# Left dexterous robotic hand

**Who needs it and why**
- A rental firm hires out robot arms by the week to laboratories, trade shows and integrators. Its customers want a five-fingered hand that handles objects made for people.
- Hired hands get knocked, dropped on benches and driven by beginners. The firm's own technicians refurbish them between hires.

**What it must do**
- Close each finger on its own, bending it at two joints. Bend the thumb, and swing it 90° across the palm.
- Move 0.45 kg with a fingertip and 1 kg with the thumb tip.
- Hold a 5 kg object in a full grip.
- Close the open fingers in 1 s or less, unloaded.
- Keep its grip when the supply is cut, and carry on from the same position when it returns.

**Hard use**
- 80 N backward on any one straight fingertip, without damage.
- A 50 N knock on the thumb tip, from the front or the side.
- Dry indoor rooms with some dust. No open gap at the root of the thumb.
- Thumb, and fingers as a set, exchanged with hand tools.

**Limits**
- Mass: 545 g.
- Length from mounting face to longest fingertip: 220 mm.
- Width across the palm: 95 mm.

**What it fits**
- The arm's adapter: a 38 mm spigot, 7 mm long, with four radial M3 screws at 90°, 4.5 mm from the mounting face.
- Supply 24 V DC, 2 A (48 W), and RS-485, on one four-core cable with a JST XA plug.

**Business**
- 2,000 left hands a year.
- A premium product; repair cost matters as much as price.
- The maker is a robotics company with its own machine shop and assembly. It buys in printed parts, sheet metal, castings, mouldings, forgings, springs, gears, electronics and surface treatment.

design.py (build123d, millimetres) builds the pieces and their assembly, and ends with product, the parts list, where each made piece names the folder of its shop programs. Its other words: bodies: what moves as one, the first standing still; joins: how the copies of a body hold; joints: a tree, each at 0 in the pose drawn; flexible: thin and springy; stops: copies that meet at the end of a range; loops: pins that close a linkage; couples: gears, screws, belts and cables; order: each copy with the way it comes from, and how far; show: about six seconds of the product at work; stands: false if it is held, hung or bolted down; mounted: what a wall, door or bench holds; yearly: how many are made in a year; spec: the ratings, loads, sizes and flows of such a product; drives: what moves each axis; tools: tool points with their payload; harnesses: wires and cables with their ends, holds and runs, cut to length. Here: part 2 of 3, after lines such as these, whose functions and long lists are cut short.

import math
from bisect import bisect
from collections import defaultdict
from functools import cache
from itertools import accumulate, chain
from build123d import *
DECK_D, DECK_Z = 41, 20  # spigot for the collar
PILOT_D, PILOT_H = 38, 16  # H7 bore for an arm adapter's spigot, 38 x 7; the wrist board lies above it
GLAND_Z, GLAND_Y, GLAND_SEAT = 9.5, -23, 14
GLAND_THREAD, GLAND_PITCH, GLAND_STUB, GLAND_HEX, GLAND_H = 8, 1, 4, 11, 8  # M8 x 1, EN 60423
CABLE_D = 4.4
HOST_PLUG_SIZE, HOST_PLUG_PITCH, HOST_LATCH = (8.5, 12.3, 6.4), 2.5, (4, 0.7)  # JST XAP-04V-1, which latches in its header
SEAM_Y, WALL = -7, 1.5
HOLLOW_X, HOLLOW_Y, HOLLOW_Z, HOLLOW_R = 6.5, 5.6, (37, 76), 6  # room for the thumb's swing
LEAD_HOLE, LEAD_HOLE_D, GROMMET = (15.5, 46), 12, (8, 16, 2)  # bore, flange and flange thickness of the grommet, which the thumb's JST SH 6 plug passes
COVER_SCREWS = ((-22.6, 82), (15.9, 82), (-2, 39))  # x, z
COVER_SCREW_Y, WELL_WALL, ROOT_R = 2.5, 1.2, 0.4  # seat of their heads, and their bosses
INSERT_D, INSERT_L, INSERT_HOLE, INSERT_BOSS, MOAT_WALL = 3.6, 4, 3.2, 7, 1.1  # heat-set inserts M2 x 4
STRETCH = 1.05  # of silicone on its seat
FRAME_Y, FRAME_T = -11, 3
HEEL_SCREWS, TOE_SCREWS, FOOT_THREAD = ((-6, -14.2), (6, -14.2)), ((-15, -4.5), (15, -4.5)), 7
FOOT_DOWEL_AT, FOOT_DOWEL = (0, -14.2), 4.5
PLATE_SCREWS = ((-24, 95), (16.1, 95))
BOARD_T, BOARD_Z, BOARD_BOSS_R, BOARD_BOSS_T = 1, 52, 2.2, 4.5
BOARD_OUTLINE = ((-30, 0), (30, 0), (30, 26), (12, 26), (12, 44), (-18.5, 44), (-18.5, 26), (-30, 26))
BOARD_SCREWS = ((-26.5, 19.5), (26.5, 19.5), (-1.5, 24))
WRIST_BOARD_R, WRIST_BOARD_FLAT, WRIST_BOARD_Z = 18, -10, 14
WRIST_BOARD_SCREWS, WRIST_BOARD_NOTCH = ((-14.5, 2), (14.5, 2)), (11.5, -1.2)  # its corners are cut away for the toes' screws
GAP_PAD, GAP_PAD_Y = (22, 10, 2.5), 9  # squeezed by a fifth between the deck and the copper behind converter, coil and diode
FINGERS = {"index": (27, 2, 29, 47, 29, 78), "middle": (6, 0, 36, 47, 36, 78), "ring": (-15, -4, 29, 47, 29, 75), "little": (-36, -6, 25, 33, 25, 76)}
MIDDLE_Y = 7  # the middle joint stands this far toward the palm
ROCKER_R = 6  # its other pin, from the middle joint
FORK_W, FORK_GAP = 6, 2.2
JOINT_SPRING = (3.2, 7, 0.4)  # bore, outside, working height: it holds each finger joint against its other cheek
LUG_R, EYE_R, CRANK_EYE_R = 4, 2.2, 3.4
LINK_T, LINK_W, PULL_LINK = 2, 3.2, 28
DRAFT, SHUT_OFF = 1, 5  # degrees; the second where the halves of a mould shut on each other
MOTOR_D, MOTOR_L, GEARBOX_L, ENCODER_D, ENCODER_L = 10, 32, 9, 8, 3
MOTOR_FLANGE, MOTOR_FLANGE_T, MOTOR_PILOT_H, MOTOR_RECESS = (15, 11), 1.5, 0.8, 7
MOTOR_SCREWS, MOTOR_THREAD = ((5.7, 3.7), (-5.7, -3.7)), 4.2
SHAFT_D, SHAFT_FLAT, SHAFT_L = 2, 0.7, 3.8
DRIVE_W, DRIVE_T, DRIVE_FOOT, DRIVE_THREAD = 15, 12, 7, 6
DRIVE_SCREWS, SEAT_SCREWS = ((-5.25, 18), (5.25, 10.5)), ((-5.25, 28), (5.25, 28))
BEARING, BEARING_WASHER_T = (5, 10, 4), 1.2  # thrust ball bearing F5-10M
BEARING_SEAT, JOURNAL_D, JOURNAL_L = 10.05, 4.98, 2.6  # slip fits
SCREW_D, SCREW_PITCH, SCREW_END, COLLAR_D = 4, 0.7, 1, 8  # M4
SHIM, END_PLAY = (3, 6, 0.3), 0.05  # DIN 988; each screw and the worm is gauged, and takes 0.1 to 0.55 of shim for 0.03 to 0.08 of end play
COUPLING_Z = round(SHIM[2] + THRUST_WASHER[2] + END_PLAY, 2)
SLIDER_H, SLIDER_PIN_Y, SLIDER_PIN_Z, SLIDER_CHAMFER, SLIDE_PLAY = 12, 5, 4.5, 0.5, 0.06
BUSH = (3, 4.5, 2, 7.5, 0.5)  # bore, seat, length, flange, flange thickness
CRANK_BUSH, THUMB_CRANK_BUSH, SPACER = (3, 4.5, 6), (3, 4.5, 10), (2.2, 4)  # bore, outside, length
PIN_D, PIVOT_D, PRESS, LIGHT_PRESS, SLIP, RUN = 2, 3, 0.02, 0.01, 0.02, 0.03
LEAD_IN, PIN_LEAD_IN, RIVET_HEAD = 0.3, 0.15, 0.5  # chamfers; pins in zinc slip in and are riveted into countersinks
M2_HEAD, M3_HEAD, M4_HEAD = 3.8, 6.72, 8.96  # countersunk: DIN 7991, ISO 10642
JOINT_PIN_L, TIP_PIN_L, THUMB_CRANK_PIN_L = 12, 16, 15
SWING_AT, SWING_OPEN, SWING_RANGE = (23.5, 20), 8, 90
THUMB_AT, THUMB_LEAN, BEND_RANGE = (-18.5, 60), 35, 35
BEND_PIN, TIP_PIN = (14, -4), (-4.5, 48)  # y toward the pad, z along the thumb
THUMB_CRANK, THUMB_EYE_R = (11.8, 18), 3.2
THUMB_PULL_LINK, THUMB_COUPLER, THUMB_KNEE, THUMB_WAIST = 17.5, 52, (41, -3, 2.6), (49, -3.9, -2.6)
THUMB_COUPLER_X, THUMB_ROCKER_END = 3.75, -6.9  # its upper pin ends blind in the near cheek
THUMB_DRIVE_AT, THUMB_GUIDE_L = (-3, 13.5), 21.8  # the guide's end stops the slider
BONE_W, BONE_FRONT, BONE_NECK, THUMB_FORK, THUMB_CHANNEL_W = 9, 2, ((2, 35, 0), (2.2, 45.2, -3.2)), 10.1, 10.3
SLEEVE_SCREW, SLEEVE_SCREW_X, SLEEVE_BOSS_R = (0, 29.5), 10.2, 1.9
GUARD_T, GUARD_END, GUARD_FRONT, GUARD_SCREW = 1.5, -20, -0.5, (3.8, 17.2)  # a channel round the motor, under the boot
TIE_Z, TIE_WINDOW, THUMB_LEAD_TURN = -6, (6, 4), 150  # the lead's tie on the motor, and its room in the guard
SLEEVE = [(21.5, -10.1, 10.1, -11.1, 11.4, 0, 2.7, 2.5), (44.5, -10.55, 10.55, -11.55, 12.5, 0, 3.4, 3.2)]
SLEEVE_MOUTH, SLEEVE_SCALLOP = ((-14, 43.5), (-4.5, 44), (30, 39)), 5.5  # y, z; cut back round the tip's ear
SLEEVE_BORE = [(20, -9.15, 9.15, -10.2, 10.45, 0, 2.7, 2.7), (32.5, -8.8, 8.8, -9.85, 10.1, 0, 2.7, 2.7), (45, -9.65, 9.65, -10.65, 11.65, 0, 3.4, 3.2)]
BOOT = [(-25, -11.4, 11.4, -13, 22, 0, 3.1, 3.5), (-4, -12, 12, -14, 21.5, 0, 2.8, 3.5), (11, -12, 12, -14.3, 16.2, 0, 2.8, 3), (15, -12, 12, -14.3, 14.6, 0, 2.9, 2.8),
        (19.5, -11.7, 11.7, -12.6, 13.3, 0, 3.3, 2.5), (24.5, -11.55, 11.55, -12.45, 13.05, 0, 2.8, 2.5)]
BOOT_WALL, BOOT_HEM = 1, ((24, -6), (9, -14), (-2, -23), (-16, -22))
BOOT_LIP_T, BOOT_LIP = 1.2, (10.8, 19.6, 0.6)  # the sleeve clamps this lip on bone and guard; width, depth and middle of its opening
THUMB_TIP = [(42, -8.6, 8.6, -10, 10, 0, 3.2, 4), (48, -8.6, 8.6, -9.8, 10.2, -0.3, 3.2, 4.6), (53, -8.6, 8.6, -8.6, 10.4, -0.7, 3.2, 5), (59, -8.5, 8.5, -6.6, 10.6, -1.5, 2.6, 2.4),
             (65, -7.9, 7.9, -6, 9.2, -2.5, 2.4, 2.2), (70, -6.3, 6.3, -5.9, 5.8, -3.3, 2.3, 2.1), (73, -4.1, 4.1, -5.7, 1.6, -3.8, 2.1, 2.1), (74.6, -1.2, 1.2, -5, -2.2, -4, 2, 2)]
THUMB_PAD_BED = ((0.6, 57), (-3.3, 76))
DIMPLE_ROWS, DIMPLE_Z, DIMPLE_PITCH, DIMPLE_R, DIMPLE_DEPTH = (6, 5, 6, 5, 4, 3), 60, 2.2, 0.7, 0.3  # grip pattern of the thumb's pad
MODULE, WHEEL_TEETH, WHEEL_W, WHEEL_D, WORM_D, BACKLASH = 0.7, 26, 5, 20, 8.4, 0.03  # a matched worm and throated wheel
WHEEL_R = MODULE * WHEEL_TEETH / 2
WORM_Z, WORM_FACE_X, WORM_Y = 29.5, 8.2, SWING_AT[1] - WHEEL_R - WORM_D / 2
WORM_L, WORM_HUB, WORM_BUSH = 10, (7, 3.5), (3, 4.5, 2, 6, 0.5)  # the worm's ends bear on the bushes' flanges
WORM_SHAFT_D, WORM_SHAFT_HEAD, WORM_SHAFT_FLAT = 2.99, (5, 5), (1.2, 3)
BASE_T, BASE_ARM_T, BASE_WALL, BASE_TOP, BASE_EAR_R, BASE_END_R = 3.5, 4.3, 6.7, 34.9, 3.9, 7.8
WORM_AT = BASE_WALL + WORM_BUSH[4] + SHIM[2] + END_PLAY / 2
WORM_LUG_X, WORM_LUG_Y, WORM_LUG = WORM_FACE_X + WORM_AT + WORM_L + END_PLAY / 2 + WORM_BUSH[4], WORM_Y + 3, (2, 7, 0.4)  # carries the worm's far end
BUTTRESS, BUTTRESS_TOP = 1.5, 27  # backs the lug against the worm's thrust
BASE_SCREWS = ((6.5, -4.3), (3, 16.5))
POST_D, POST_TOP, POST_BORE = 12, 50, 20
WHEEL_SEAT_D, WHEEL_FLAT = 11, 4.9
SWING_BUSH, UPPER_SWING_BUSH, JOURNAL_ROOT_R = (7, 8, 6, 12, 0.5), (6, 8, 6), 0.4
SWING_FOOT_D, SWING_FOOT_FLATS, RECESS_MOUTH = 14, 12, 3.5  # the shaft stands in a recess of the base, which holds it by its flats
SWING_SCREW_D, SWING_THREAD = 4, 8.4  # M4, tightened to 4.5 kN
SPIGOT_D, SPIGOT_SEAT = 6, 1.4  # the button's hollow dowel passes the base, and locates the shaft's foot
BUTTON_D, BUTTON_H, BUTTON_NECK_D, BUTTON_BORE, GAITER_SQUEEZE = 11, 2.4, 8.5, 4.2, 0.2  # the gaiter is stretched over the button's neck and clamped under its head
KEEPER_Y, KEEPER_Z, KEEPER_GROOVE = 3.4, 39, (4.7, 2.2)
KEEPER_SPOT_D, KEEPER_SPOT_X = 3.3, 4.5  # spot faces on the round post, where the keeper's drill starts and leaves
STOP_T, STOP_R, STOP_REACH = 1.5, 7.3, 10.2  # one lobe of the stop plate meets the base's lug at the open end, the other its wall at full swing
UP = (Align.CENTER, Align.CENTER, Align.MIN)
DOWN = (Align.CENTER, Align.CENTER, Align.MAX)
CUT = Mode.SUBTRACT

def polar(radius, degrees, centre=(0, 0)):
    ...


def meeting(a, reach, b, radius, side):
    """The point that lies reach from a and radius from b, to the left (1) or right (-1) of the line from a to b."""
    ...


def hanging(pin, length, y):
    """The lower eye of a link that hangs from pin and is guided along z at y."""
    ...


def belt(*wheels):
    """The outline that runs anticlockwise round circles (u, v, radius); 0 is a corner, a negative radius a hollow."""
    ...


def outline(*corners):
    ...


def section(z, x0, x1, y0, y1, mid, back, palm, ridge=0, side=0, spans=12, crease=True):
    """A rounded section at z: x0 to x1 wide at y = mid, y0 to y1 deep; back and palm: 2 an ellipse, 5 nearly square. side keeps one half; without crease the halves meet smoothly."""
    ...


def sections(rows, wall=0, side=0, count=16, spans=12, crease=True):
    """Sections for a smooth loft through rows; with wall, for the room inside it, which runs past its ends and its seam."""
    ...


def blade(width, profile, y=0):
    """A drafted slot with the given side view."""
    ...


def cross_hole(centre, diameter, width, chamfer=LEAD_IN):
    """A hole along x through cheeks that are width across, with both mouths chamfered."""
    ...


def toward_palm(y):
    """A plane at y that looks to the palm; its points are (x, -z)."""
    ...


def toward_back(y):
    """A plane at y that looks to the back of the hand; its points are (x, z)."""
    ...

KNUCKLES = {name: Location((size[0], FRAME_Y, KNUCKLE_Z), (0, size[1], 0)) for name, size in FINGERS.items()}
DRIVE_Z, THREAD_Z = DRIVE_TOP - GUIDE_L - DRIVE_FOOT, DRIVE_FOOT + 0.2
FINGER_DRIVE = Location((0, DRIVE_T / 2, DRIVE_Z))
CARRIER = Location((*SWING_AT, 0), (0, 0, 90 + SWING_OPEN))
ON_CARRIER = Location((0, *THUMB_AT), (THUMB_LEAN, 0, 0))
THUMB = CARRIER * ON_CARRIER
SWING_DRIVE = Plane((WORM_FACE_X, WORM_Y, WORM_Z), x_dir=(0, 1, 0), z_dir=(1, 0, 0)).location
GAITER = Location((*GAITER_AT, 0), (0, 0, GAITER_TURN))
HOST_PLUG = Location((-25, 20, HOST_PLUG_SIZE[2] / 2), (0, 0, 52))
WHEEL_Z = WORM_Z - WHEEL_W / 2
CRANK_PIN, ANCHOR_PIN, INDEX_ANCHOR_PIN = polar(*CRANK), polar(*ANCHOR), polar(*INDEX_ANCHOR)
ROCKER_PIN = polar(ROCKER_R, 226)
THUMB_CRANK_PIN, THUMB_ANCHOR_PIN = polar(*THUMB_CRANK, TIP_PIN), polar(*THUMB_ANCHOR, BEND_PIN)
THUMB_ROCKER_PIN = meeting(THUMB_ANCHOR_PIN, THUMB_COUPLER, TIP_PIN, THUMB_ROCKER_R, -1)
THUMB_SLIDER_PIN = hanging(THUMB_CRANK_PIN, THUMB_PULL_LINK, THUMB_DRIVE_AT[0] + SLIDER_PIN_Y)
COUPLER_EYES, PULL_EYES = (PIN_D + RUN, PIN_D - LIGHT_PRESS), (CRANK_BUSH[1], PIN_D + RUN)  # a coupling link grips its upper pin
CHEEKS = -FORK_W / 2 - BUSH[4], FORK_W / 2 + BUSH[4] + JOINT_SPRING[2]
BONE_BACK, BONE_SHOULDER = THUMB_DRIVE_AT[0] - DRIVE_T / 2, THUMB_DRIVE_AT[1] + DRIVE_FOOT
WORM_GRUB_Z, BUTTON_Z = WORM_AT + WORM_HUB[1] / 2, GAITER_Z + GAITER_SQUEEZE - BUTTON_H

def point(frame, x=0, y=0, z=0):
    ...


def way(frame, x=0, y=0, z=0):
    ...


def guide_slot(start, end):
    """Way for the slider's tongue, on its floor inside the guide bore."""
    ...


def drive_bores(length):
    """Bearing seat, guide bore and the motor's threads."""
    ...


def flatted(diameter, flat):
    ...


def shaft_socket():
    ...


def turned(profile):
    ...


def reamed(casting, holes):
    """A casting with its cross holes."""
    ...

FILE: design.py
def link_face(length, eye=EYE_R):
    """Two eyes on a slimmer shank."""
    blend = 3
    start, end, out = 2 * eye - 1.8, length - 2.6, LINK_W / 2 + blend
    return belt((0, 0, eye), (start, -out, -blend), (end, -out, -blend), (length, 0, EYE_R), (end, out, -blend), (start, out, -blend))


def thumb_coupler_face():
    """Cranked to pass the bone, and waisted on its line of force to pass the crank bush."""
    u, v, r = THUMB_KNEE
    return belt((0, 0, EYE_R), THUMB_KNEE, THUMB_WAIST, (THUMB_COUPLER, 0, EYE_R), (u, v + r + 4, -4))


def link(length, face=None, eyes=COUPLER_EYES):
    with BuildPart() as plate:
        extrude(face or link_face(length), amount=LINK_T, dir=(0, 0, 1))
        for x, diameter in zip((0, length), eyes):
            with Locations((x, 0, LINK_T)):
                CounterSinkHole(diameter / 2, diameter / 2 + PIN_LEAD_IN, counter_sink_angle=90)
    return plate.part


def make_pull_link():
    return link(PULL_LINK, link_face(PULL_LINK, CRANK_EYE_R), PULL_EYES)


def make_coupling_link():
    return link(FINGERS["index"][4])


def make_long_coupling_link():
    return link(FINGERS["middle"][4])


def make_short_coupling_link():
    return link(FINGERS["little"][4])


def make_joint_pin(diameter=PIVOT_D, length=JOINT_PIN_L):
    """A countersunk head, a ground shank, and a tail that is spun into a like head."""
    head, end = diameter + 2 * RIVET_HEAD, length / 2
    return turned([(head, end), (diameter, end - RIVET_HEAD), (diameter, RIVET_HEAD - end), (head, -end)])


# Thumb


def make_thumb_tip_pin():
    return make_joint_pin(PIVOT_D, TIP_PIN_L)


def make_thumb_crank_pin():
    return make_joint_pin(PIVOT_D, THUMB_CRANK_PIN_L)


def make_thumb_pull_link():
    return link(THUMB_PULL_LINK, link_face(THUMB_PULL_LINK, THUMB_EYE_R), PULL_EYES)


def make_thumb_coupling_link():
    return link(THUMB_COUPLER, thumb_coupler_face())


def bone_side():
    y, z = THUMB_DRIVE_AT
    back, front = y - DRIVE_T / 2, BONE_FRONT
    return belt((back, z, 0), (front + 1, z - 3.2, -3.2), (*BEND_PIN, LUG_R), (front + 4, z + DRIVE_FOOT, 0), (front + 2.2, z + DRIVE_FOOT + 2.2, -2.2), *BONE_NECK,
                (*TIP_PIN, LUG_R - 0.2), (back, TIP_PIN[1] - 4, 0))


BONE_HOLES = [(BEND_PIN, PIVOT_D - PRESS, DRIVE_W), (TIP_PIN, BUSH[1], BONE_W)]


def make_thumb_bone():
    y, z = THUMB_DRIVE_AT
    length = DRIVE_FOOT + THUMB_GUIDE_L
    with BuildPart() as bone:
        extrude(Plane.YZ * bone_side(), amount=DRIVE_W / 2, both=True)
        with Locations(*[(side * (BONE_W / 2 + 5), 0, z + DRIVE_FOOT) for side in (-1, 1)]):
            Box(10, 40, 40, align=UP, mode=CUT)
        heels = bone.edges().filter_by(Axis.Z).group_by(Axis.Y)[0].sort_by(Axis.X)
        chamfer([heels[0], heels[-1]], GUARD_T)
        with Locations(Plane.YZ * Pos(*GUARD_SCREW)):
            Hole(1)
        with Locations(Plane.YZ * Pos(*SLEEVE_SCREW)):
            Cylinder(SLEEVE_BOSS_R, DRIVE_W)
            Hole(0.8)
        with Locations((0, BONE_FRONT, 0)):
            Box(THUMB_FORK, 30, 80, align=(Align.CENTER, Align.MIN, Align.CENTER), mode=CUT)
        with Locations((0, y, z)):
            add(drive_bores(length), mode=CUT)
        extrude(Pos(0, y, z) * guide_slot(-2, length), amount=DRIVE_T / 2, dir=(0, 1, 0), mode=CUT)  # the slider goes in from the motor's end
        add([cross_hole(*hole) for hole in BONE_HOLES], mode=CUT)
    return bone.part


def guard_side(back=BONE_BACK - GUARD_T):
    """A flank of the guard, with the ear for its screw."""
    y, z = GUARD_SCREW
    return belt((back, GUARD_END, 0), (GUARD_FRONT - 2, GUARD_END + 2, 2), (GUARD_FRONT + 6, z - 14, -6), (y, z, BONE_SHOULDER - z), (back, BONE_SHOULDER, 0))


def make_thumb_guard():
    """It lies on the bone's back and flanks, and stands clear of the gearmotor."""
    with BuildPart() as guard:
        with BuildSketch():
            for wall, mode in ((GUARD_T, Mode.ADD), (0, CUT)):
                with Locations((0, BONE_BACK - wall)):
                    RectangleRounded(DRIVE_W + 2 * wall, 30 + 2 * wall, GUARD_T + wall, align=(Align.CENTER, Align.MIN), mode=mode)
        extrude(amount=MOTOR_L, both=True)
        extrude(Plane.YZ * guard_side(), amount=DRIVE_W, both=True, mode=Mode.INTERSECT)
        with BuildSketch(toward_back(BONE_BACK)), Locations((0, TIE_Z)):
            RectangleRounded(*TIE_WINDOW, 1)
        extrude(amount=GUARD_T, mode=CUT)
        with Locations(*GUARD_SEATS):
            CounterSinkHole(1.1, M2_HEAD / 2, GUARD_T, 90)
    return guard.part


GUARD_SEATS = [Location((side * (DRIVE_W / 2 + GUARD_T), *GUARD_SCREW), (0, 90 * side, 0)) for side in (-1, 1)]
CARRIER_PIVOT, CARRIER_ANCHOR = (tuple(point(ON_CARRIER, 0, *pin)[1:]) for pin in (BEND_PIN, THUMB_ANCHOR_PIN))
CARRIER_STEP = (THUMB_COUPLER_X - LINK_T / 2 - 0.1, CARRIER_ANCHOR[0] + 3.6)  # x and y of the relief for the coupling link


def carrier_side():
    return belt((-POST_D / 2, POST_TOP, 0), (POST_D / 2, POST_TOP, 0), (*CARRIER_PIVOT, LUG_R), (*CARRIER_ANCHOR, 2.5))


CARRIER_HOLES = [(CARRIER_PIVOT, BUSH[1], BONE_W), (CARRIER_ANCHOR, PIN_D - PRESS, BONE_W)]
KEEPER_HOLE = ((KEEPER_Y, KEEPER_Z), PIN_D - PRESS, 2 * KEEPER_SPOT_X, PIN_LEAD_IN)


def wheel_seat():
    """A slip fit for stop and wheel: the flat carries the torque, retaining compound takes up the play."""
    return flatted(WHEEL_SEAT_D - RUN, WHEEL_FLAT - RUN / 2)


def make_thumb_carrier():
    with BuildPart() as carrier:
        extrude(Plane.XY.offset(WHEEL_Z) * wheel_seat(), amount=WHEEL_W + STOP_T)
        chamfer(carrier.faces().sort_by(Axis.Z)[0].edges(), LEAD_IN)
        with Locations((0, 0, POST_TOP)):
            Cylinder(POST_D / 2, POST_TOP - WHEEL_Z - WHEEL_W - STOP_T, align=DOWN)
        extrude(Plane.YZ * carrier_side(), amount=BONE_W / 2, both=True)
        with Locations((*CARRIER_STEP, POST_TOP)):
            Box(5, 15, 30, align=(Align.MIN, Align.MAX, Align.MIN), mode=CUT)
        with Locations(Location((0, 0, WHEEL_Z), (180, 0, 0))):
            CounterSinkHole(SWING_BUSH[1] / 2, SWING_BUSH[1] / 2 + LEAD_IN, POST_BORE, 90)
        with Locations(*[Location((side * KEEPER_SPOT_X, KEEPER_Y, KEEPER_Z), (0, 90 * side, 0)) for side in (-1, 1)]):
            Cylinder(KEEPER_SPOT_D / 2, POST_D / 2, align=UP, mode=CUT)
        add([cross_hole(*hole) for hole in (*CARRIER_HOLES, KEEPER_HOLE)], mode=CUT)
    return carrier.part


def stop_face():
    """About the swing's axis, with the thumb open."""
    (x, y), long = SWING_AT, WORM_LUG[0]
    lug, wall = WORM_LUG_Y + RUN - y, WORM_Y + DRIVE_W / 2 + RUN - y
    return belt((WORM_LUG_X - x, lug, 0), (WORM_LUG_X + long - x, lug, 0), (0, 0, STOP_R), (wall + 2, STOP_REACH, 0), (wall, STOP_REACH, 0), (wall - 0.5, STOP_R - 0.6, -0.5),
                (0, 0, STOP_R), (WORM_LUG_X - x - 0.7, -STOP_R - 0.3, -0.5))


def stop_bore():
    return Rot(0, 0, 90 + SWING_OPEN) * flatted(WHEEL_SEAT_D, WHEEL_FLAT)


def make_swing_stop():
    with BuildPart() as plate:
        extrude(stop_face(), amount=STOP_T, dir=(0, 0, 1))
        extrude(stop_bore(), amount=STOP_T, mode=CUT)
    return plate.part


def buttress_corners():
    long, wide, r = WORM_LUG
    x0, x1, y0, y1 = WORM_LUG_X + r, WORM_LUG_X + long - r, WORM_LUG_Y - wide + r, WORM_LUG_Y - r
    return (x0, y0, r), (x1, y0, r), (x1 + BUTTRESS, y0 + BUTTRESS, r), (x1 + BUTTRESS, y1, r), (x0, y1, r)


def base_plan():
    near, (x, y) = WORM_Y - DRIVE_W / 2, SWING_AT
    back, side = WORM_FACE_X + BASE_WALL, WORM_LUG_Y - WORM_LUG[1]
    return belt((*BASE_SCREWS[0], BASE_EAR_R), (BASE_SCREWS[0][0] + BASE_EAR_R + 1.6, near - 1.6, -1.6), (back + 5, near, 0), (back + 9.5, side - 3.2, -3.2),
                *buttress_corners()[1:3], (x, y, BASE_END_R), (x - 11, y + 2.8, -3.2), (*BASE_SCREWS[1], BASE_EAR_R))


def base_uprights():
    """The wall that carries the gearmotor, and the lug."""
    with BuildSketch() as uprights:
        with Locations((WORM_FACE_X, WORM_Y)):
            RectangleRounded(BASE_WALL, DRIVE_W, WORM_LUG[2], align=(Align.MIN, Align.CENTER))
        with Locations((WORM_LUG_X, WORM_LUG_Y)):
            RectangleRounded(*WORM_LUG, align=(Align.MIN, Align.MAX))
    return uprights.sketch


def base_recess():
    """The shaft's foot slides in by its flats until the wheel is in mesh; the button's dowel then locates it."""
    with BuildSketch() as recess, Locations((SWING_AT[0], SWING_AT[1] - SWING_FOOT_D / 2 - 0.2)):
        RectangleRounded(SWING_FOOT_FLATS + 0.2, 20, 4, align=(Align.CENTER, Align.MIN))
    return recess.face()


def make_swing_base():
    with BuildPart() as base:
        extrude(Plane.XY.offset(DECK_Z) * base_plan(), amount=BASE_ARM_T)
        with Locations((WORM_FACE_X, WORM_Y, DECK_Z + BASE_T)):
            Box(20, 40, BASE_T, align=(Align.MAX, Align.CENTER, Align.MIN), mode=CUT)
        with Locations((WORM_FACE_X, WORM_Y - DRIVE_W / 2, DECK_Z + BASE_T)):
            Box(20, 10, BASE_T, align=(Align.CENTER, Align.MAX, Align.MIN), mode=CUT)
        extrude(Plane.XY.offset(DECK_Z + BASE_T) * base_recess(), amount=BASE_T, mode=CUT)
        with Locations((SWING_AT[0], SWING_AT[1] + RECESS_MOUTH, DECK_Z + BASE_T)):
            Box(20, 10, BASE_T, align=(Align.CENTER, Align.MIN, Align.MIN), mode=CUT)
        extrude(Plane.XY.offset(DECK_Z) * base_uprights(), amount=BASE_TOP - DECK_Z)
        extrude(Plane.XY.offset(DECK_Z) * belt(*buttress_corners()), amount=BUTTRESS_TOP - DECK_Z)
        with Locations(Location((*SWING_AT, DECK_Z), (180, 0, 0))):
            CounterSinkHole(SPIGOT_D / 2, SPIGOT_D / 2 + PIN_LEAD_IN, BASE_T, 90)
        with Locations(Pos(0, 0, DECK_Z + BASE_T)), Locations(*BASE_SCREWS):
            CounterSinkHole(1.7, M3_HEAD / 2, BASE_T, 90)
        with Locations(SWING_DRIVE):
            Cylinder(BEARING_SEAT / 2, COUPLING_Z, align=UP, mode=CUT)
            Cylinder(WORM_SHAFT_HEAD[0] / 2 + 0.25, WORM_SHAFT_HEAD[1] + 0.2, align=UP, mode=CUT)
            Cylinder(WORM_BUSH[1] / 2, WORM_LUG_X, align=UP, mode=CUT)
            with Locations(*MOTOR_SCREWS):
                Cylinder(0.8, MOTOR_THREAD, align=UP, mode=CUT)
    return base.part


def swing_shaft_profile():
    upper, lower, top, shoulder = UPPER_SWING_BUSH[0] - SLIP, SWING_BUSH[0] - SLIP, WHEEL_Z + POST_BORE - 0.5, WHEEL_Z - SWING_BUSH[4]
    rise = KEEPER_Z - KEEPER_GROOVE[1] / 2
    return [(upper - 0.8, top), (upper, top - 0.4), (upper, rise), (lower, rise - 1), (lower, shoulder), (SWING_FOOT_D, shoulder), (SWING_FOOT_D, DECK_Z + BASE_T)]


def make_swing_shaft():
    profile = swing_shaft_profile()
    journal, shoulder = profile[-3]
    with BuildPart() as shaft:
        add(turned(profile))
        fillet(shaft.edges().filter_by(GeomType.CIRCLE).sort_by_distance((0, journal / 2, shoulder))[0], JOURNAL_ROOT_R)
        Box(SWING_FOOT_FLATS, 2 * SWING_FOOT_D, POST_TOP, align=UP, mode=Mode.INTERSECT)
        with Locations((0, 0, KEEPER_Z)):
            Cylinder(SWING_BUSH[0], KEEPER_GROOVE[1], mode=CUT)
            Cylinder(KEEPER_GROOVE[0] / 2, KEEPER_GROOVE[1])
        with Locations(Location((0, 0, DECK_Z + BASE_T), (180, 0, 0))):
            CounterSinkHole(SPIGOT_D / 2, SPIGOT_D / 2 + PIN_LEAD_IN, SPIGOT_SEAT, 90)
            Hole(SWING_SCREW_D / 2, SWING_THREAD)
    return shaft.part


def button_profile():
    dowel, top, head = SPIGOT_D - SLIP, DECK_Z + BASE_T + SPIGOT_SEAT - 0.2, BUTTON_Z + BUTTON_H
    return [(dowel - 2 * LEAD_IN, top), (dowel, top - LEAD_IN), (dowel, DECK_Z), (BUTTON_NECK_D, DECK_Z), (BUTTON_NECK_D, head), (BUTTON_D, head), (BUTTON_D, BUTTON_Z)]


def make_gaiter_button():
    with BuildPart() as button:
        add(turned(button_profile()))
        with Locations(Location((0, 0, BUTTON_Z), (180, 0, 0))):
            CounterSinkHole(BUTTON_BORE / 2, M4_HEAD / 2, counter_sink_angle=90)
    return button.part


def worm_shaft_profile():
    (head, shoulder), end = WORM_SHAFT_HEAD, WORM_LUG_X + WORM_LUG[0] - WORM_FACE_X
    return [(WORM_SHAFT_D - 2 * LEAD_IN, end), (WORM_SHAFT_D, end - LEAD_IN), (WORM_SHAFT_D, shoulder), (head, shoulder), (head, COUPLING_Z)]


def make_worm_shaft():
    with BuildPart() as shaft:
        add(turned(worm_shaft_profile()))
        add(shaft_socket(), mode=CUT)
        with Locations((0, WORM_SHAFT_FLAT[0], WORM_GRUB_Z)):
            Box(WORM_SHAFT_D, 1, WORM_SHAFT_FLAT[1], align=(Align.CENTER, Align.MIN, Align.CENTER), mode=CUT)
    return shaft.part


def above_sleeve():
    """All that lies beyond the sleeve's mouth."""
    (back, low), (front, high) = SLEEVE_MOUTH[0], SLEEVE_MOUTH[-1]
    with BuildPart() as above:
        with BuildSketch(Plane.YZ):
            Polygon((back - 30, low), *SLEEVE_MOUTH, (front + 30, high), (front + 30, 80), (back - 30, 80), align=None)
            with Locations(TIP_PIN):
                Circle(SLEEVE_SCALLOP)
        extrude(amount=40, both=True)
    return above.part


@cache
def sleeve_casting():
    with BuildPart() as bore:
        loft([section(*row) for row in SLEEVE_BORE], ruled=True)
        for side in (-1, 1):  # ribs that lie on the bone's bosses
            with BuildSketch(Plane.XY.offset(SLEEVE_BORE[1][0])), Locations((side * (DRIVE_W / 2 + 4), SLEEVE_SCREW[0])):
                RectangleRounded(8, 4.4, 0.6)
            extrude(amount=-6, taper=DRAFT, mode=CUT)
    with BuildPart() as casting:
        loft([section(*row) for row in SLEEVE])
        add([bore.part, above_sleeve()], mode=CUT)
    return casting.part


SLEEVE_HOLE = (SLEEVE_SCREW, 1.8, 2 * SLEEVE_SCREW_X, 0.6)  # M1.6 countersunk


def make_thumb_sleeve():
    return reamed(sleeve_casting(), [SLEEVE_HOLE])


@cache
def thumb_tip_body():
    with BuildPart() as body:
        loft(sections(THUMB_TIP, count=22))
    return body.part


def thumb_pad_room():
    (y0, z0), (y1, z1) = THUMB_PAD_BED
    with BuildPart() as room:
        extrude(Plane.YZ * outline((y0, z0), (16, z0 - 0.5), (16, z1), (y1, z1)), amount=12, both=True)
        with BuildSketch(toward_palm(-4.2)), Locations((0, -z0 - 5.8)):  # plug
            RectangleRounded(9, 10, 3)
        extrude(amount=6, taper=-5)
        fillet(room.faces().sort_by(Axis.Y)[0].edges(), 0.6)
    return room.part


def thumb_channel():
    return blade(THUMB_CHANNEL_W, outline((-13, 40), (15, 39), (15, 55.6), (-5.8, 54.8), (-6, 52.6), (-13, 52.2)), y=TIP_PIN[0] - 3.5)


def thumb_distal_side(heel=4.5):
    y, z = TIP_PIN
    return belt((y, z, 4.4), (0, z - heel, 0), (7.2, z - 1, 3.4), (14, z + 8, 0), (14, 80, 0), (-13, 80, 0), (-13, z + 8, 0))


@cache
def thumb_distal_casting():
    with BuildPart() as casting:
        add(thumb_tip_body())
        add(thumb_channel(), mode=CUT)
        extrude(Plane.YZ * thumb_distal_side(), amount=12, both=True, mode=Mode.INTERSECT)
        add(thumb_pad_room(), mode=CUT)
    return casting.part


THUMB_DISTAL_HOLES = [(TIP_PIN, PIVOT_D + SLIP, TIP_PIN_L, RIVET_HEAD), (THUMB_CRANK_PIN, PIVOT_D + SLIP, THUMB_CRANK_PIN_L, RIVET_HEAD)]


def make_thumb_distal():
    with BuildPart() as distal:
        add(reamed(thumb_distal_casting(), THUMB_DISTAL_HOLES))
        with Locations(Plane.YZ * Pos(*THUMB_ROCKER_PIN, THUMB_ROCKER_END)):
            Cylinder((PIN_D + RUN) / 2, 20, align=UP, mode=CUT)
    return distal.part


def make_thumb_pad():
    grid = [((k - (count - 1) / 2) * DIMPLE_PITCH, 20, DIMPLE_Z + row * DIMPLE_PITCH) for row, count in enumerate(DIMPLE_ROWS) for k in range(count)]
    spots = [thumb_tip_body().find_intersection_points(Axis(start, (0, -1, 0)))[0] for start in grid]
    with BuildPart() as pad:
        add(thumb_tip_body())
        add(thumb_pad_room(), mode=Mode.INTERSECT)
        with Locations(*[Plane(spot, z_dir=normal).offset(DIMPLE_R - DIMPLE_DEPTH) for spot, normal in spots]):
            Sphere(DIMPLE_R, mode=CUT)
    return pad.part


def boot_body(wall=0):
    with BuildPart() as body:
        loft(sections(BOOT, wall, count=24))
    return body.part


def boot_hem():
    with BuildPart() as below:
        extrude(Plane.YZ * outline((45, BOOT_HEM[0][1]), *BOOT_HEM, (-45, BOOT_HEM[-1][1]), (-45, -60), (45, -60)), amount=45, both=True)
    return below.part


def boot_room():
    """The inside of the boot, and the opening in its lip, which passes the bone and its bosses."""
    lip, (wide, deep, middle) = Plane.XY.offset(SLEEVE[0][0] - BOOT_LIP_T), BOOT_LIP
    with BuildPart() as room:
        add(boot_body(BOOT_WALL))
        split(bisect_by=lip, keep=Keep.BOTTOM)
        with BuildSketch(lip):
            with Locations((0, middle)):
                RectangleRounded(wide, deep, 1.5)
            with Locations((0, SLEEVE_SCREW[0])):
                RectangleRounded(DRIVE_W + 0.6, 2 * SLEEVE_BOSS_R + 0.8, 1)
        extrude(amount=BOOT_LIP_T)
    return room.part


def make_thumb_boot():
    """Its cuff is stretched over the sleeve."""
    z, *sides, mid, back, palm = SLEEVE[0]
    with BuildPart() as boot:
        add(boot_body())
        add(boot_room(), mode=CUT)
        extrude(section(z, *(side / STRETCH for side in sides), mid, back, palm), amount=BOOT[-1][0] - z, dir=(0, 0, 1), mode=CUT)
        add(boot_hem(), mode=CUT)
    return boot.part


# Bought parts


def make_gearmotor():
    can, seam = ENCODER_L - MOTOR_L, -GEARBOX_L
    with BuildPart() as motor:
        Box(*MOTOR_FLANGE, MOTOR_FLANGE_T, align=DOWN)
        fillet(motor.edges().filter_by(Axis.Z), 1)
        add(turned([(MOTOR_D - 0.4, MOTOR_PILOT_H), (MOTOR_D, MOTOR_PILOT_H - 0.2), (MOTOR_D, seam + 0.2), (MOTOR_D - 0.4, seam), (MOTOR_D, seam - 0.2), (MOTOR_D, can),
                    (ENCODER_D, can), (ENCODER_D, -MOTOR_L)]))
        Cylinder(MOTOR_RECESS / 2, MOTOR_PILOT_H, align=UP, mode=CUT)
        Cylinder(SHAFT_D / 2 + 0.02, 5, align=DOWN, mode=CUT)
        with Locations(*MOTOR_SCREWS):
            Hole(0.9)
    return motor.part


def make_motor_shaft():
    with BuildPart() as shaft:
        add(turned([(SHAFT_D - 0.4, SHAFT_L), (SHAFT_D, SHAFT_L - 0.2), (SHAFT_D, -4.9)]))
        with Locations((0, SHAFT_FLAT, MOTOR_PILOT_H)):
            Box(SHAFT_D, 1, SHAFT_L, align=(Align.CENTER, Align.MIN, Align.MIN), mode=CUT)
    return shaft.part


WORM_LEAD, FLANK, DEDENDUM = math.pi * MODULE, math.tan(math.radians(20)), 1.25 * MODULE

def make_worm():
    tip, root, start, end = WORM_D / 2 + MODULE, WORM_D / 2 - DEDENDUM, WORM_AT + WORM_HUB[1], WORM_AT + WORM_L
    floor, mouth = (WORM_LEAD / 4 + (r - WORM_D / 2) * FLANK for r in (root, tip + 0.1))
    with BuildPart() as groove:
        with BuildLine():
            Helix(WORM_LEAD, WORM_LEAD, WORM_D / 2)
        with BuildSketch(Plane.XZ):
            Polygon((root, -floor), (tip + 0.1, -mouth), (tip + 0.1, mouth), (root, floor), align=None)
        sweep(is_frenet=True)
    with BuildPart() as worm:
        with Locations(Location((0, 0, start), (0, 0, 90))):
            Cylinder(tip, end - start, align=UP)
        for turn in range(-4, 2):
            with Locations((0, 0, SWING_AT[0] - WORM_FACE_X + (turn + 0.5) * WORM_LEAD)):
                add(groove.part, mode=CUT)
        with Locations((0, 0, WORM_AT)):
            Cylinder(WORM_HUB[0] / 2, WORM_HUB[1], align=UP)
        Cylinder(WORM_BUSH[0] / 2, end, align=UP, mode=CUT)
        with Locations(toward_palm(0) * Pos(0, -WORM_GRUB_Z)):
            Cylinder(1, WORM_HUB[0], align=UP, mode=CUT)
    return worm.part


def rolled(reach, z, side):
    """Where a point of the worm's flank, reach from its axis and z beside it, touches the wheel: radius, and degrees from the middle of the gap."""
    r, rest = math.hypot(reach, z), WHEEL_R + WORM_D / 2 - reach
    along = side * (WORM_LEAD / 4 + BACKLASH - (r - WORM_D / 2) * FLANK) + MODULE / 2 * math.atan2(z, reach)
    touch = (reach - WORM_D / 2) / (side * FLANK * reach / r + MODULE / 2 * z / r**2)
    return math.hypot(touch, rest), math.degrees(math.atan2(touch, rest) - (touch - along) / WHEEL_R)


def tooth_gap(z):
    """The gap that a hob of the worm's size leaves, z beside the wheel's middle."""
    deepest, flanks = math.sqrt((WORM_D / 2 + DEDENDUM) ** 2 - z**2), []
    for side in (-1, 1):
        flank = [spot for k in range(60) if (spot := rolled(deepest - k * MODULE / 20, z, side))[0] < WHEEL_D / 2 + 0.1]
        flanks.append([Vector(*polar(*spot), z) for spot in ((WHEEL_R + WORM_D / 2 - deepest, flank[0][1]), flank[len(flank) // 2], flank[-1])])
    low, high = flanks
    return Face(Wire([Edge.make_three_point_arc(*low), Edge.make_line(low[2], high[2]), Edge.make_three_point_arc(*high[::-1]), Edge.make_line(high[0], low[0])]))


def make_worm_wheel():
    """Its teeth wrap the worm and touch it along lines."""
    with BuildPart() as gap:
        loft([tooth_gap(k * (WHEEL_W + 0.2) / 4) for k in range(-2, 3)])
    with BuildPart() as wheel:
        Cylinder(WHEEL_D / 2, WHEEL_W)
        Torus(WHEEL_R + WORM_D / 2, WORM_D / 2 - MODULE, mode=CUT)
        with PolarLocations(0, WHEEL_TEETH, 180 - SWING_OPEN):
            add(gap.part, mode=CUT)
        extrude(flatted(WHEEL_SEAT_D, WHEEL_FLAT), amount=WHEEL_W, both=True, mode=CUT)
    return wheel.part


def make_ring(bore, outside, length):
    with BuildPart() as ring:
        Cylinder(outside / 2, length, align=UP)
        Hole(bore / 2)
    return ring.part


def make_bush(bore, seat, length, flange, thick):
    with BuildPart() as bush:
        Cylinder(seat / 2, length - thick, align=DOWN)
        chamfer(bush.edges().sort_by(Axis.Z)[0], 0.25)
        Cylinder(flange / 2, thick, align=UP)
        Hole((bore + RUN) / 2)
    return bush.part


def make_lower_swing_bush():
    """Its mouth clears the radius at the journal's root."""
    with BuildPart() as bush:
        add(make_bush(*SWING_BUSH))
        fillet(bush.edges().group_by(Axis.Z)[-1].sort_by(SortBy.RADIUS)[0], JOURNAL_ROOT_R + 0.1)
    return bush.part


def make_gap_pad():
    with BuildPart() as pad:
        Box(*GAP_PAD, align=UP)
    return pad.part


def make_pin(diameter, length):
    with BuildPart() as pin:
        Cylinder(diameter / 2, length)
        chamfer(pin.edges().filter_by(GeomType.CIRCLE), diameter / 10)
    return pin.part


def make_cap_screw(diameter, length, head, key):
    with BuildPart() as screw:
        Cylinder(head / 2, diameter, align=UP)
        Cylinder(diameter / 2, length, align=DOWN)
        rims = screw.edges().filter_by(GeomType.CIRCLE).sort_by(Axis.Z)
        chamfer([rims[0], rims[-1]], diameter / 10)
        with BuildSketch(Plane.XY.offset(diameter)):
            RegularPolygon(key / 2, 6, major_radius=False)
        extrude(amount=-0.55 * diameter, mode=CUT)
    return screw.part


def make_countersunk_screw(diameter, length, head, key):
    with BuildPart() as screw:
        Cone(diameter / 2, head / 2, (head - diameter) / 2, align=DOWN)
        Cylinder(diameter / 2, length, align=DOWN)
        chamfer(screw.edges().filter_by(GeomType.CIRCLE).sort_by(Axis.Z)[0], diameter / 10)
        with BuildSketch():
            RegularPolygon(key / 2, 6, major_radius=False)
        extrude(amount=-0.4 * diameter, mode=CUT)
    return screw.part


def make_set_screw():
    with BuildPart() as screw:
        Cylinder(1, 2, align=DOWN)
        chamfer(screw.edges().sort_by(Axis.Z)[0], 0.25)
        with BuildSketch():
            RegularPolygon(0.45, 6, major_radius=False)
        extrude(amount=-0.8, mode=CUT)
    return screw.part


def make_insert():
    """A pilot, and two knurled bands that melt into the boss."""
    teeth = 12
    with BuildPart() as insert:
        add(turned([(INSERT_HOLE, 0), (INSERT_HOLE - 0.1, -INSERT_L)]))
        with BuildSketch(Plane.XY.offset(-0.2), Plane.XY.offset(-2)):
            Polygon(*[polar((INSERT_D, INSERT_HOLE - 0.1)[k % 2] / 2, 180 * k / teeth) for k in range(2 * teeth)], align=None)
        extrude(amount=-1)
        Hole(1)
    return insert.part


def make_grommet():
    bore, flange, thick = GROMMET
    with BuildPart() as grommet:
        with Locations((0, 0, thick / 2), (0, 0, -WALL - thick / 2)):
            Cylinder(flange / 2, thick)
        fillet(grommet.edges(), 0.4 * thick)
        Cylinder(LEAD_HOLE_D / 2, WALL, align=DOWN)
        Hole(bore / 2)
    return grommet.part


def make_cable_gland():
    with BuildPart() as gland:
        for z, flats, high in ((0, GLAND_HEX, 2.5), (3, GLAND_HEX - 1, 3)):
            with BuildSketch(Plane.XY.offset(z)):
                RegularPolygon(flats / 2, 6, major_radius=False)
                Circle(0.56 * flats, mode=Mode.INTERSECT)
            extrude(amount=high)
        with Locations((0, 0, 1)):
            Cylinder(4.7, GLAND_H - 1, align=UP)
        fillet(gland.edges().sort_by(Axis.Z)[-1], 1.8)
        Cylinder(GLAND_THREAD / 2, GLAND_STUB, align=DOWN)
        Hole(CABLE_D / 2)
    return gland.part


def make_host_plug():
    (long, wide, high), (latch, arm) = HOST_PLUG_SIZE, HOST_LATCH
    with BuildPart() as plug:
        Box(1, wide, high, align=(Align.MIN, Align.CENTER, Align.CENTER))
        Box(long, wide - 1.6, high - 2.6, align=(Align.MIN, Align.CENTER, Align.CENTER))
        with BuildSketch(Plane.XZ), Locations((0, high / 2)):
            Polygon((0, 0), (0, -arm), (long - 1, -arm), (long - 1, 0), (long - 2.5, 0.5), (long - 2.5, 0), align=None)
        extrude(amount=latch / 2, both=True)
        with Locations((long, 0, 0)), GridLocations(0, HOST_PLUG_PITCH, 1, 4):
            Box(8, 1, 1, mode=CUT)
    return plug.part


# Boards: seen from their component side

LINK_PINS = ("+12V", "+12V", "+12V", "GND", "GND", "GND", "BUS_A", "BUS_B")
CABLE_PINS = ("+24V", "GND", "BUS_A", "BUS_B")


def motor_pins(name):
    return f"{name.upper()}_M1", f"{name.upper()}_M2", "GND", "+3V3", f"{name.upper()}_A", f"{name.upper()}_B"


def make_main_board():
    with BuildPart() as board:
        with BuildSketch() as shape:
            Polygon(*BOARD_OUTLINE, align=None)
            fillet(shape.vertices(), 1)
            with Locations(*BOARD_SCREWS):
                Circle(1.1, mode=CUT)
        extrude(amount=BOARD_T)
    return board.part


def make_wrist_board():
    with BuildPart() as board:
        with BuildSketch():
            Circle(WRIST_BOARD_R)
            with Locations(*[(side * (WRIST_BOARD_NOTCH[0] + WRIST_BOARD_R / 2), WRIST_BOARD_R / 2 - WRIST_BOARD_NOTCH[1]) for side in (-1, 1)]):
                RectangleRounded(WRIST_BOARD_R, WRIST_BOARD_R, 2, mode=CUT)
            with Locations((0, -WRIST_BOARD_FLAT)):
                Rectangle(2 * WRIST_BOARD_R, WRIST_BOARD_R, align=(Align.CENTER, Align.MIN), mode=CUT)
            with Locations(*[(x, -y) for x, y in WRIST_BOARD_SCREWS]):
                Circle(1.1, mode=CUT)
        extrude(amount=BOARD_T)
    return board.part


# Where each copy sits, what it moves with, what holds it, and when it goes in

PLACES, BODIES = defaultdict(list), defaultdict(list, palm=[])
JOINS, JOINTS, LOOPS, COUPLES, DRIVES, STOPS, TIPS = [], [], [], [], [], [], {}
HAND = Location()
ACROSS = Rot(0, 90, 0)


def put(piece, place, body="palm", **joins):
    """Places a copy and gives its name; joins name what it is pressed, glued or moulded to."""
    PLACES[piece].append(place)
    name = f"{piece}-{len(PLACES[piece])}"
    BODIES[body].append(name)
    JOINS.extend([name, other, how] for how, other in joins.items())
    return name


def step(copies, frame, x=0, y=0, z=0):
    """A step of the order: the copies come from x, y, z away in that frame."""
    travel = math.hypot(x, y, z)
    return {"put": [copies] if isinstance(copies, str) else copies, "from": way(frame, x / travel, y / travel, z / travel), "travel": travel}


def under(x, y, z):
    return Location((x, y, z), (180, 0, 0))


def hinge(name, on, moves, frame, pin, travel):
    JOINTS.append({"name": name, "type": "hinge", "on": on, "moves": moves, "at": point(frame, 0, *pin), "axis": way(frame, -1), "range": travel})


def close_loop(first, second, frame, pin, x=0):
    LOOPS.append({"between": [first, second], "at": point(frame, x, *pin), "axis": way(frame, -1)})


def put_pin(size, frame, pin, body, holder, x=0):
    return put(f"Pin {size}", frame * Pos(x, *pin) * ACROSS, body, press=holder)


def put_link(piece, frame, start, end, body, x=0):
    lie = Plane((x - LINK_T / 2, *start), x_dir=(0, end[0] - start[0], end[1] - start[1]), z_dir=(1, 0, 0))
    return put(piece, frame * lie.location, body)


def bush_steps(frame, pin, width, body, holder):
    return [step(put("Joint bush", frame * Location((side * width / 2, *pin), (0, 90 * side, 0)), body, press=holder), frame, x=8 * side) for side in (-1, 1)]


def rivet(piece, frame, pin, body, holder):
    return put(piece, frame * Pos(0, *pin) * ACROSS, body, stake=holder)


def motor_steps(kind, frame, body, rotor, *washer):
    """A gearmotor on its seat, with its screws; its shaft finds the socket's flat as it turns."""
    motor = [put(f"{kind} gearmotor", frame, body), put(f"{kind} gearmotor shaft", frame, rotor)]
    screws = [put("Motor screw", frame * Location((x, y, -MOTOR_FLANGE_T), (180, 0, 0)), body) for x, y in MOTOR_SCREWS]
    JOINTS.append({"name": rotor, "type": "hinge", "on": body, "moves": rotor, "at": point(frame, z=DRIVE_FOOT / 2), "axis": way(frame, z=1)})
    unit = {"group": f"{rotor} motor", "steps": [{"put": motor}, *[step(copy, frame, z=8) for copy in washer]]}
    return motor, [unit, step(f"@{rotor} motor", frame, z=-12), step(screws, frame, z=-35)]


def screw_drive(name, kind, frame, body, housing, screw_piece, slider_z, stroke):
    """Slider, lead screw, thrust bearing and gearmotor in a housing."""
    rotor, slide = f"{name} screw", f"{name} slider"
    slider = put("Slider", frame * Pos(0, 0, slider_z), slide)
    screw = put(screw_piece, frame, rotor)
    bearing = [put("Bearing shaft washer", frame * Pos(0, 0, DRIVE_FOOT - BEARING[2]), rotor, glue=screw),
               put("Bearing housing washer", frame * Pos(0, 0, DRIVE_FOOT - BEARING_WASHER_T), body, glue=housing)]
    motor, steps = motor_steps(kind, frame, body, rotor, put("Shim", frame, body), put("Thrust washer", frame * Pos(0, 0, SHIM[2]), body))
    JOINTS.append({"name": slide, "type": "slide", "on": body, "moves": slide, "at": point(frame, z=slider_z), "axis": way(frame, z=-1), "range": [0, stroke]})
    COUPLES.append({"follows": rotor, "drive": slide, "ratio": 360 / SCREW_PITCH, "between": [screw, slider]})
    spindle = {"group": f"{name} spindle", "steps": [{"put": [screw]}, step(bearing, frame, z=40)]}
    return slider, motor, [spindle, step(f"@{name} spindle", frame, z=-45), *steps]


def finger(name):
    """One finger with its drive: the steps that mount the drive, and those that mount the finger."""
    _, _, length, reach, coupler, travel = FINGERS[name]
    frame, middle = KNUCKLES[name], (MIDDLE_Y, length)
    drive, near, far = frame * FINGER_DRIVE, f"{name} proximal", f"{name} distal"
    size, tip = {"middle": "Long ", "little": "Short "}.get(name, ""), "Short " * (name == "little")
    seat_piece, anchor = ("Index knuckle seat", INDEX_ANCHOR_PIN) if name == "index" else ("Knuckle seat", ANCHOR_PIN)
    slider_pin = hanging(CRANK_PIN, PULL_LINK, DRIVE_T / 2 + SLIDER_PIN_Y)
    rocker_pin = meeting(anchor, coupler, middle, ROCKER_R, 1)
    tilt = math.degrees(math.atan2(rocker_pin[1] - length, rocker_pin[0] - MIDDLE_Y) - math.atan2(*ROCKER_PIN[::-1]))
    outer = frame * Location((0, *middle), (tilt, 0, 0))

    housing = put("Drive housing", drive)
    slider, motor, steps = screw_drive(name, "Finger", drive, "palm", housing, "Lead screw", slider_pin[1] - DRIVE_Z, 19)
    fixing = [[put("Countersunk screw M2x8", drive * Location((x, -DRIVE_T / 2 - FRAME_T, z), (90, 0, 0))) for x, z in holes] for holes in (DRIVE_SCREWS, SEAT_SCREWS)]
    drive_steps = [{"group": f"{name} drive", "steps": [{"put": [housing]}, *steps]}, step(f"@{name} drive", frame, y=45), step(fixing[0], frame, y=-20)]

    seat = put(seat_piece, frame)
    proximal = put(f"{size}proximal".capitalize(), frame, near)
    distal = put(f"{tip}distal".capitalize(), outer, far)
    pad = put(f"{tip}finger pad".capitalize(), outer, far, overmould=distal)
    coupling_link = put_link(f"{size}coupling link".capitalize(), frame, anchor, rocker_pin, f"{name} coupler")
    pull_link = put_link("Pull link", frame, CRANK_PIN, slider_pin, f"{name} pull link")
    bush = put("Crank bush", frame * Pos(-CRANK_BUSH[2] / 2, *CRANK_PIN) * ACROSS, f"{name} pull link", press=pull_link)
    pull = [{"put": [pull_link]}, step(bush, frame, x=10), step(slider, frame, y=-12), step(put_pin("2x5", frame, slider_pin, f"{name} slider", slider), frame, x=10)]
    build = [{"put": [seat]}, *bush_steps(frame, (0, 0), FORK_W, "palm", seat), step(coupling_link, frame, y=15), step(put_pin("2x6", frame, anchor, "palm", seat), frame, x=10),
             {"group": far, "steps": [{"put": [distal]}, step(pad, outer, y=20), *bush_steps(outer, (0, 0), FORK_W, far, distal)]}, step(f"@{far}", frame, z=20),
             step(put_pin("2x6", frame, rocker_pin, f"{name} coupler", coupling_link), frame, x=12), {"put": [proximal], "path": [way(frame, y=-2.5, z=-3.5), way(frame, y=-20)]},
             step([put("Joint wave washer", frame * Pos(CHEEKS[1] - JOINT_SPRING[2], *pin) * ACROSS, near) for pin in ((0, 0), middle)], frame, y=20),
             {"group": f"{name} pull", "steps": pull}, step(f"@{name} pull", frame, y=20),
             step([rivet("Joint pin", frame, pin, near, proximal) for pin in ((0, 0), middle, CRANK_PIN)], frame, x=18)]
    finger_steps = [{"group": f"{name} finger", "steps": build}, step(f"@{name} finger", frame, z=35), step(fixing[1], frame, y=-20)]  # the turning screw draws the slider in

    hinge(f"{name} knuckle", "palm", near, frame, (0, 0), [0, travel])
    hinge(f"{name} middle joint", near, far, frame, middle, [0, 84])  # the links set it: 73 to 84 by finger
    hinge(f"{name} coupler", "palm", f"{name} coupler", frame, anchor, [0, 78])
    hinge(f"{name} pull link", near, f"{name} pull link", frame, CRANK_PIN, [-79, 0])
    close_loop(f"{name} coupler", far, frame, rocker_pin)
    close_loop(f"{name} pull link", f"{name} slider", frame, slider_pin)
    STOPS.append({"joint": f"{name} knuckle", "at": 0, "between": [slider, seat]})
    DRIVES.append({"joint": f"{name} knuckle", "by": motor, "rated": 0.54, "peak": 1, "speed": 95})  # torque at the ends of travel, a quarter more midway; speed without load
    TIPS[name] = {"on": pad, "at": point(outer, 0, 6, reach - 6), "payload_kg": 0.45}
    return drive_steps, finger_steps


def swing_drive():
    """The worm and its gearmotor on the swing base."""
    base = put("Swing base", HAND)
    worm, shaft = put("Worm", SWING_DRIVE, "swing worm"), put("Worm shaft", SWING_DRIVE, "swing worm")
    set_screw = put("Set screw", SWING_DRIVE * Location((0, WORM_SHAFT_FLAT[0] + 2, WORM_GRUB_Z), (-90, 0, 0)), "swing worm")
    motor, steps = motor_steps("Swing", SWING_DRIVE, "palm", "swing worm")
    DRIVES.append({"joint": "thumb swing", "by": motor, "rated": 0.55, "peak": 0.95, "speed": 96})
    screws = [put("Countersunk screw M3x8", Pos(x, y, DECK_Z + BASE_T)) for x, y in BASE_SCREWS]
    bushes = [step(put("Worm bush", SWING_DRIVE * seat, press=base), SWING_DRIVE * seat, z=5) for seat in (Pos(0, 0, BASE_WALL), under(0, 0, WORM_LUG_X - WORM_FACE_X))]
    shim = put("Shim", SWING_DRIVE * Pos(0, 0, WORM_AT - SHIM[2]), "swing worm")
    build = [{"put": [base]}, *bushes, step(worm, HAND, z=15), step(shim, HAND, z=15), step(shaft, SWING_DRIVE, z=-25), *steps, step(set_screw, HAND, z=10)]
    return [{"group": "swing drive", "steps": build}, step("@swing drive", HAND, z=20), step(screws, HAND, z=25)]


def thumb():
    """The thumb with its bending drive, on its carrier and swing shaft."""
    drive, near, far = THUMB * Pos(0, *THUMB_DRIVE_AT), "thumb proximal", "thumb distal"
    slider_pin = THUMB_SLIDER_PIN
    bone, carrier, distal = put("Thumb bone", THUMB, near), put("Thumb carrier", CARRIER, "thumb carrier"), put("Thumb distal", THUMB, far)
    slider, motor, steps = screw_drive("thumb", "Thumb", drive, near, bone, "Thumb screw", slider_pin[1] - THUMB_DRIVE_AT[1], 9.4)
    sleeve = put("Thumb sleeve", THUMB, near)
    boot = put("Thumb boot", THUMB, near, press=sleeve)  # its cuff is stretched on and its lip clamped
    guard = [step(put("Thumb guard", THUMB, near), THUMB, y=-25), *[step(put("Countersunk screw M2x4", THUMB * seat, near), THUMB * seat, z=10) for seat in GUARD_SEATS]]
    stop = put("Swing stop", Pos(*SWING_AT, WHEEL_Z + WHEEL_W), "thumb carrier", glue=carrier)
    coupling_link = put_link("Thumb coupling link", THUMB, THUMB_ANCHOR_PIN, THUMB_ROCKER_PIN, "thumb coupler", THUMB_COUPLER_X)
    sleeve_screws = [step(put("Sleeve screw", THUMB * Location((side * SLEEVE_SCREW_X, *SLEEVE_SCREW), (0, 90 * side, 0)), near), THUMB, x=12 * side) for side in (-1, 1)]
    post = [{"put": [carrier]}, *bush_steps(THUMB, BEND_PIN, BONE_W, "thumb carrier", carrier),
            step(put("Upper swing bush", CARRIER * Pos(0, 0, WHEEL_Z + POST_BORE - UPPER_SWING_BUSH[2] - 0.5), "thumb carrier", press=carrier), HAND, z=-25),
            step(stop, HAND, z=-12), step(put("Worm wheel", CARRIER * Pos(0, 0, WORM_Z), "thumb carrier", glue=carrier), HAND, z=-10),
            step(put("Lower swing bush", CARRIER * Location((0, 0, WHEEL_Z), (180, 0, 0)), "thumb carrier", press=carrier), HAND, z=-10),
            step(put("Swing shaft", Pos(*SWING_AT)), HAND, z=-25), step(put_pin("2x8", CARRIER, (KEEPER_Y, KEEPER_Z), "thumb carrier", carrier), CARRIER, x=15),
            step(put_pin("2x8", THUMB, THUMB_ANCHOR_PIN, "thumb carrier", carrier, x=0.8), THUMB, x=-12), step(coupling_link, THUMB, x=8)]
    pull_link = put_link("Thumb pull link", THUMB, THUMB_CRANK_PIN, slider_pin, "thumb pull link")
    bush = put("Thumb crank bush", THUMB * Pos(-THUMB_CRANK_BUSH[2] / 2, *THUMB_CRANK_PIN) * ACROSS, "thumb pull link", press=pull_link)
    pull = [{"put": [pull_link]}, step(bush, THUMB, x=12), step(slider, THUMB, y=-15), step(put_pin("2x5", THUMB, slider_pin, "thumb slider", slider), THUMB, x=10)]
    build = [{"put": [bone]}, *bush_steps(THUMB, TIP_PIN, BONE_W, near, bone), {"group": "thumb pull", "steps": pull}, step("@thumb pull", THUMB, z=-65), *steps,
             {"group": "thumb post", "steps": post}, {"put": ["@thumb post"], "path": [way(THUMB, z=-4), way(THUMB, y=30)]},
             step(put_pin("3x14", THUMB, BEND_PIN, near, bone), THUMB, x=18), *guard,
             {"group": "thumb skin", "steps": [{"put": [sleeve]}, step(boot, THUMB, z=-10)]}, step("@thumb skin", THUMB, z=85), *sleeve_screws,
             {"group": far, "steps": [{"put": [distal]}, step(put("Thumb pad", THUMB, far, overmould=distal), THUMB, y=20)]}, step(f"@{far}", THUMB, z=20),
             step(put_pin("2x14", THUMB, THUMB_ROCKER_PIN, "thumb coupler", coupling_link, x=THUMB_ROCKER_END + 7.1), THUMB, x=18),
             step([rivet("Thumb tip pin", THUMB, TIP_PIN, far, distal), rivet("Thumb crank pin", THUMB, THUMB_CRANK_PIN, far, distal)], THUMB, x=20)]

    JOINTS.append({"name": "thumb swing", "type": "hinge", "on": "palm", "moves": "thumb carrier", "at": [*SWING_AT, KEEPER_Z], "axis": [0, 0, 1], "range": [0, SWING_RANGE]})
    COUPLES.append({"follows": "swing worm", "drive": "thumb swing", "ratio": -WHEEL_TEETH, "between": ["Worm-1", "Worm wheel-1"]})
    hinge("thumb bend", "thumb carrier", near, THUMB, BEND_PIN, [0, BEND_RANGE])
    hinge("thumb tip", near, far, THUMB, TIP_PIN, [0, 46])
    hinge("thumb coupler", "thumb carrier", "thumb coupler", THUMB * Pos(THUMB_COUPLER_X), THUMB_ANCHOR_PIN, [0, 36])
    hinge("thumb pull link", far, "thumb pull link", THUMB, THUMB_CRANK_PIN, [-49, 0])
    close_loop("thumb coupler", far, THUMB, THUMB_ROCKER_PIN, THUMB_COUPLER_X)
    close_loop("thumb pull link", "thumb slider", THUMB, slider_pin)
    STOPS.append({"joint": "thumb bend", "at": 0, "between": [slider, bone]})
    STOPS.extend({"joint": "thumb swing", "at": end, "between": [stop, "Swing base-1"]} for end in (0, SWING_RANGE))
    DRIVES.append({"joint": "thumb bend", "by": motor, "rated": 1, "peak": 1.8, "speed": 43})
    TIPS["thumb"] = {"on": "Thumb pad-1", "at": point(THUMB, 0, 7, 67), "payload_kg": 1}
    button = put("Gaiter button", Pos(*SWING_AT))
    gaiter = put("Thumb gaiter", GAITER, press=button)  # stretched on the neck and clamped under the head
    return [{"group": "thumb", "steps": build}, step("@thumb", HAND, y=45), step(gaiter, GAITER, x=30), step(button, HAND, z=-10),
            step(put("Countersunk screw M4x14", under(*SWING_AT, BUTTON_Z)), HAND, z=-16)]


def wrist():
    """Flange with dowel and collar."""
    flange = put("Wrist flange", HAND)
    return [{"put": [flange]}, step(put_pin("2x8", Location((*FOOT_DOWEL_AT, DECK_Z), (0, 90, 0)), (0, 0), "palm", flange), HAND, z=12), step(put("Wrist collar", HAND), HAND, z=15)]


def wrist_board():
    return [step(put("Cable gland", Location((0, GLAND_Y, GLAND_Z), (90, 0, 0))), HAND, y=-15),
            step([put("Board spacer", Pos(x, y, WRIST_BOARD_Z)) for x, y in WRIST_BOARD_SCREWS], HAND, z=-20),
            step(put("Thermal pad", Pos(0, GAP_PAD_Y, WRIST_BOARD_Z), glue="Wrist flange-1"), HAND, z=-20), step(put("Wrist board", under(0, 0, WRIST_BOARD_Z)), HAND, z=-20),
            step([put("Cap screw M2x6", under(x, y, WRIST_BOARD_Z - BOARD_T)) for x, y in WRIST_BOARD_SCREWS], HAND, z=-20)]


def knuckle_plate():
    screws = [put("Countersunk screw M2x8", Location((x, FRAME_Y - FRAME_T, z), (90, 0, 0))) for x, z in PLATE_SCREWS]
    return [step(put("Knuckle plate", HAND), HAND, z=25), step(screws, HAND, y=-20)]


def main_board():
    seat = Location((0, FRAME_Y - BOARD_BOSS_T, BOARD_Z), (90, 0, 0))
    return [step(put("Main board", seat), HAND, y=-20), step([put("Cap screw M2x4", seat * Pos(x, z, BOARD_T)) for x, z in BOARD_SCREWS], HAND, y=-20)]


def finger_module():
    """Frame, drives, fingers and main board are built and run on the bench; four screws from below hold them, and they lift off as one for service."""
    drives, fingers = zip(*(finger(name) for name in FINGERS))
    build = [{"put": [put("Palm frame", HAND)]}, *chain(*drives), *knuckle_plate(), *chain(*fingers), *main_board()]
    return [{"group": "finger module", "steps": build}, step("@finger module", HAND, z=25),
            step([put("Cap screw M3x10", under(x, y, PILOT_H)) for x, y in HEEL_SCREWS + TOE_SCREWS], HAND, z=-30)]


def palm_shell():
    """With the thumb's one screw out, the shell and its pad slide off toward the palm."""
    shell = put("Palm shell", HAND)
    grommet = put("Grommet", Location((LEAD_HOLE[0], HOLLOW_Y, LEAD_HOLE[1]), (-90, 0, 0)))
    build = [{"put": [shell]}, step(put("Palm pad", HAND, overmould=shell), HAND, y=10), step(grommet, HAND, y=25)]
    return [{"group": "palm side", "steps": build}, step("@palm side", HAND, y=50)]


def back_cover():
    cover = put("Back cover", HAND)
    inserts = [put("Insert M2", Location((x, FRAME_Y - FRAME_T, z), (-90, 0, 0)), press=cover) for x, z in COVER_SCREWS]  # knurled and set hot
    screws = [put("Cap screw M2x20", Location((x, COVER_SCREW_Y, z), (-90, 0, 0))) for x, z in COVER_SCREWS]
    return [{"group": "back", "steps": [{"put": [cover]}, step(inserts, HAND, y=15)]}, step("@back", HAND, y=-25), step(screws, HAND, y=45)]


# Screws in metal go in with threadlocker, thrust bearings, swing stop and worm wheel with retaining compound; lead screws, sliders, worm and link pins are greased.
ORDER = [*wrist(), *swing_drive(), *wrist_board(), *finger_module(), *palm_shell(), *thumb(), *back_cover(), step(put("Host plug", HOST_PLUG), HOST_PLUG, x=8)]
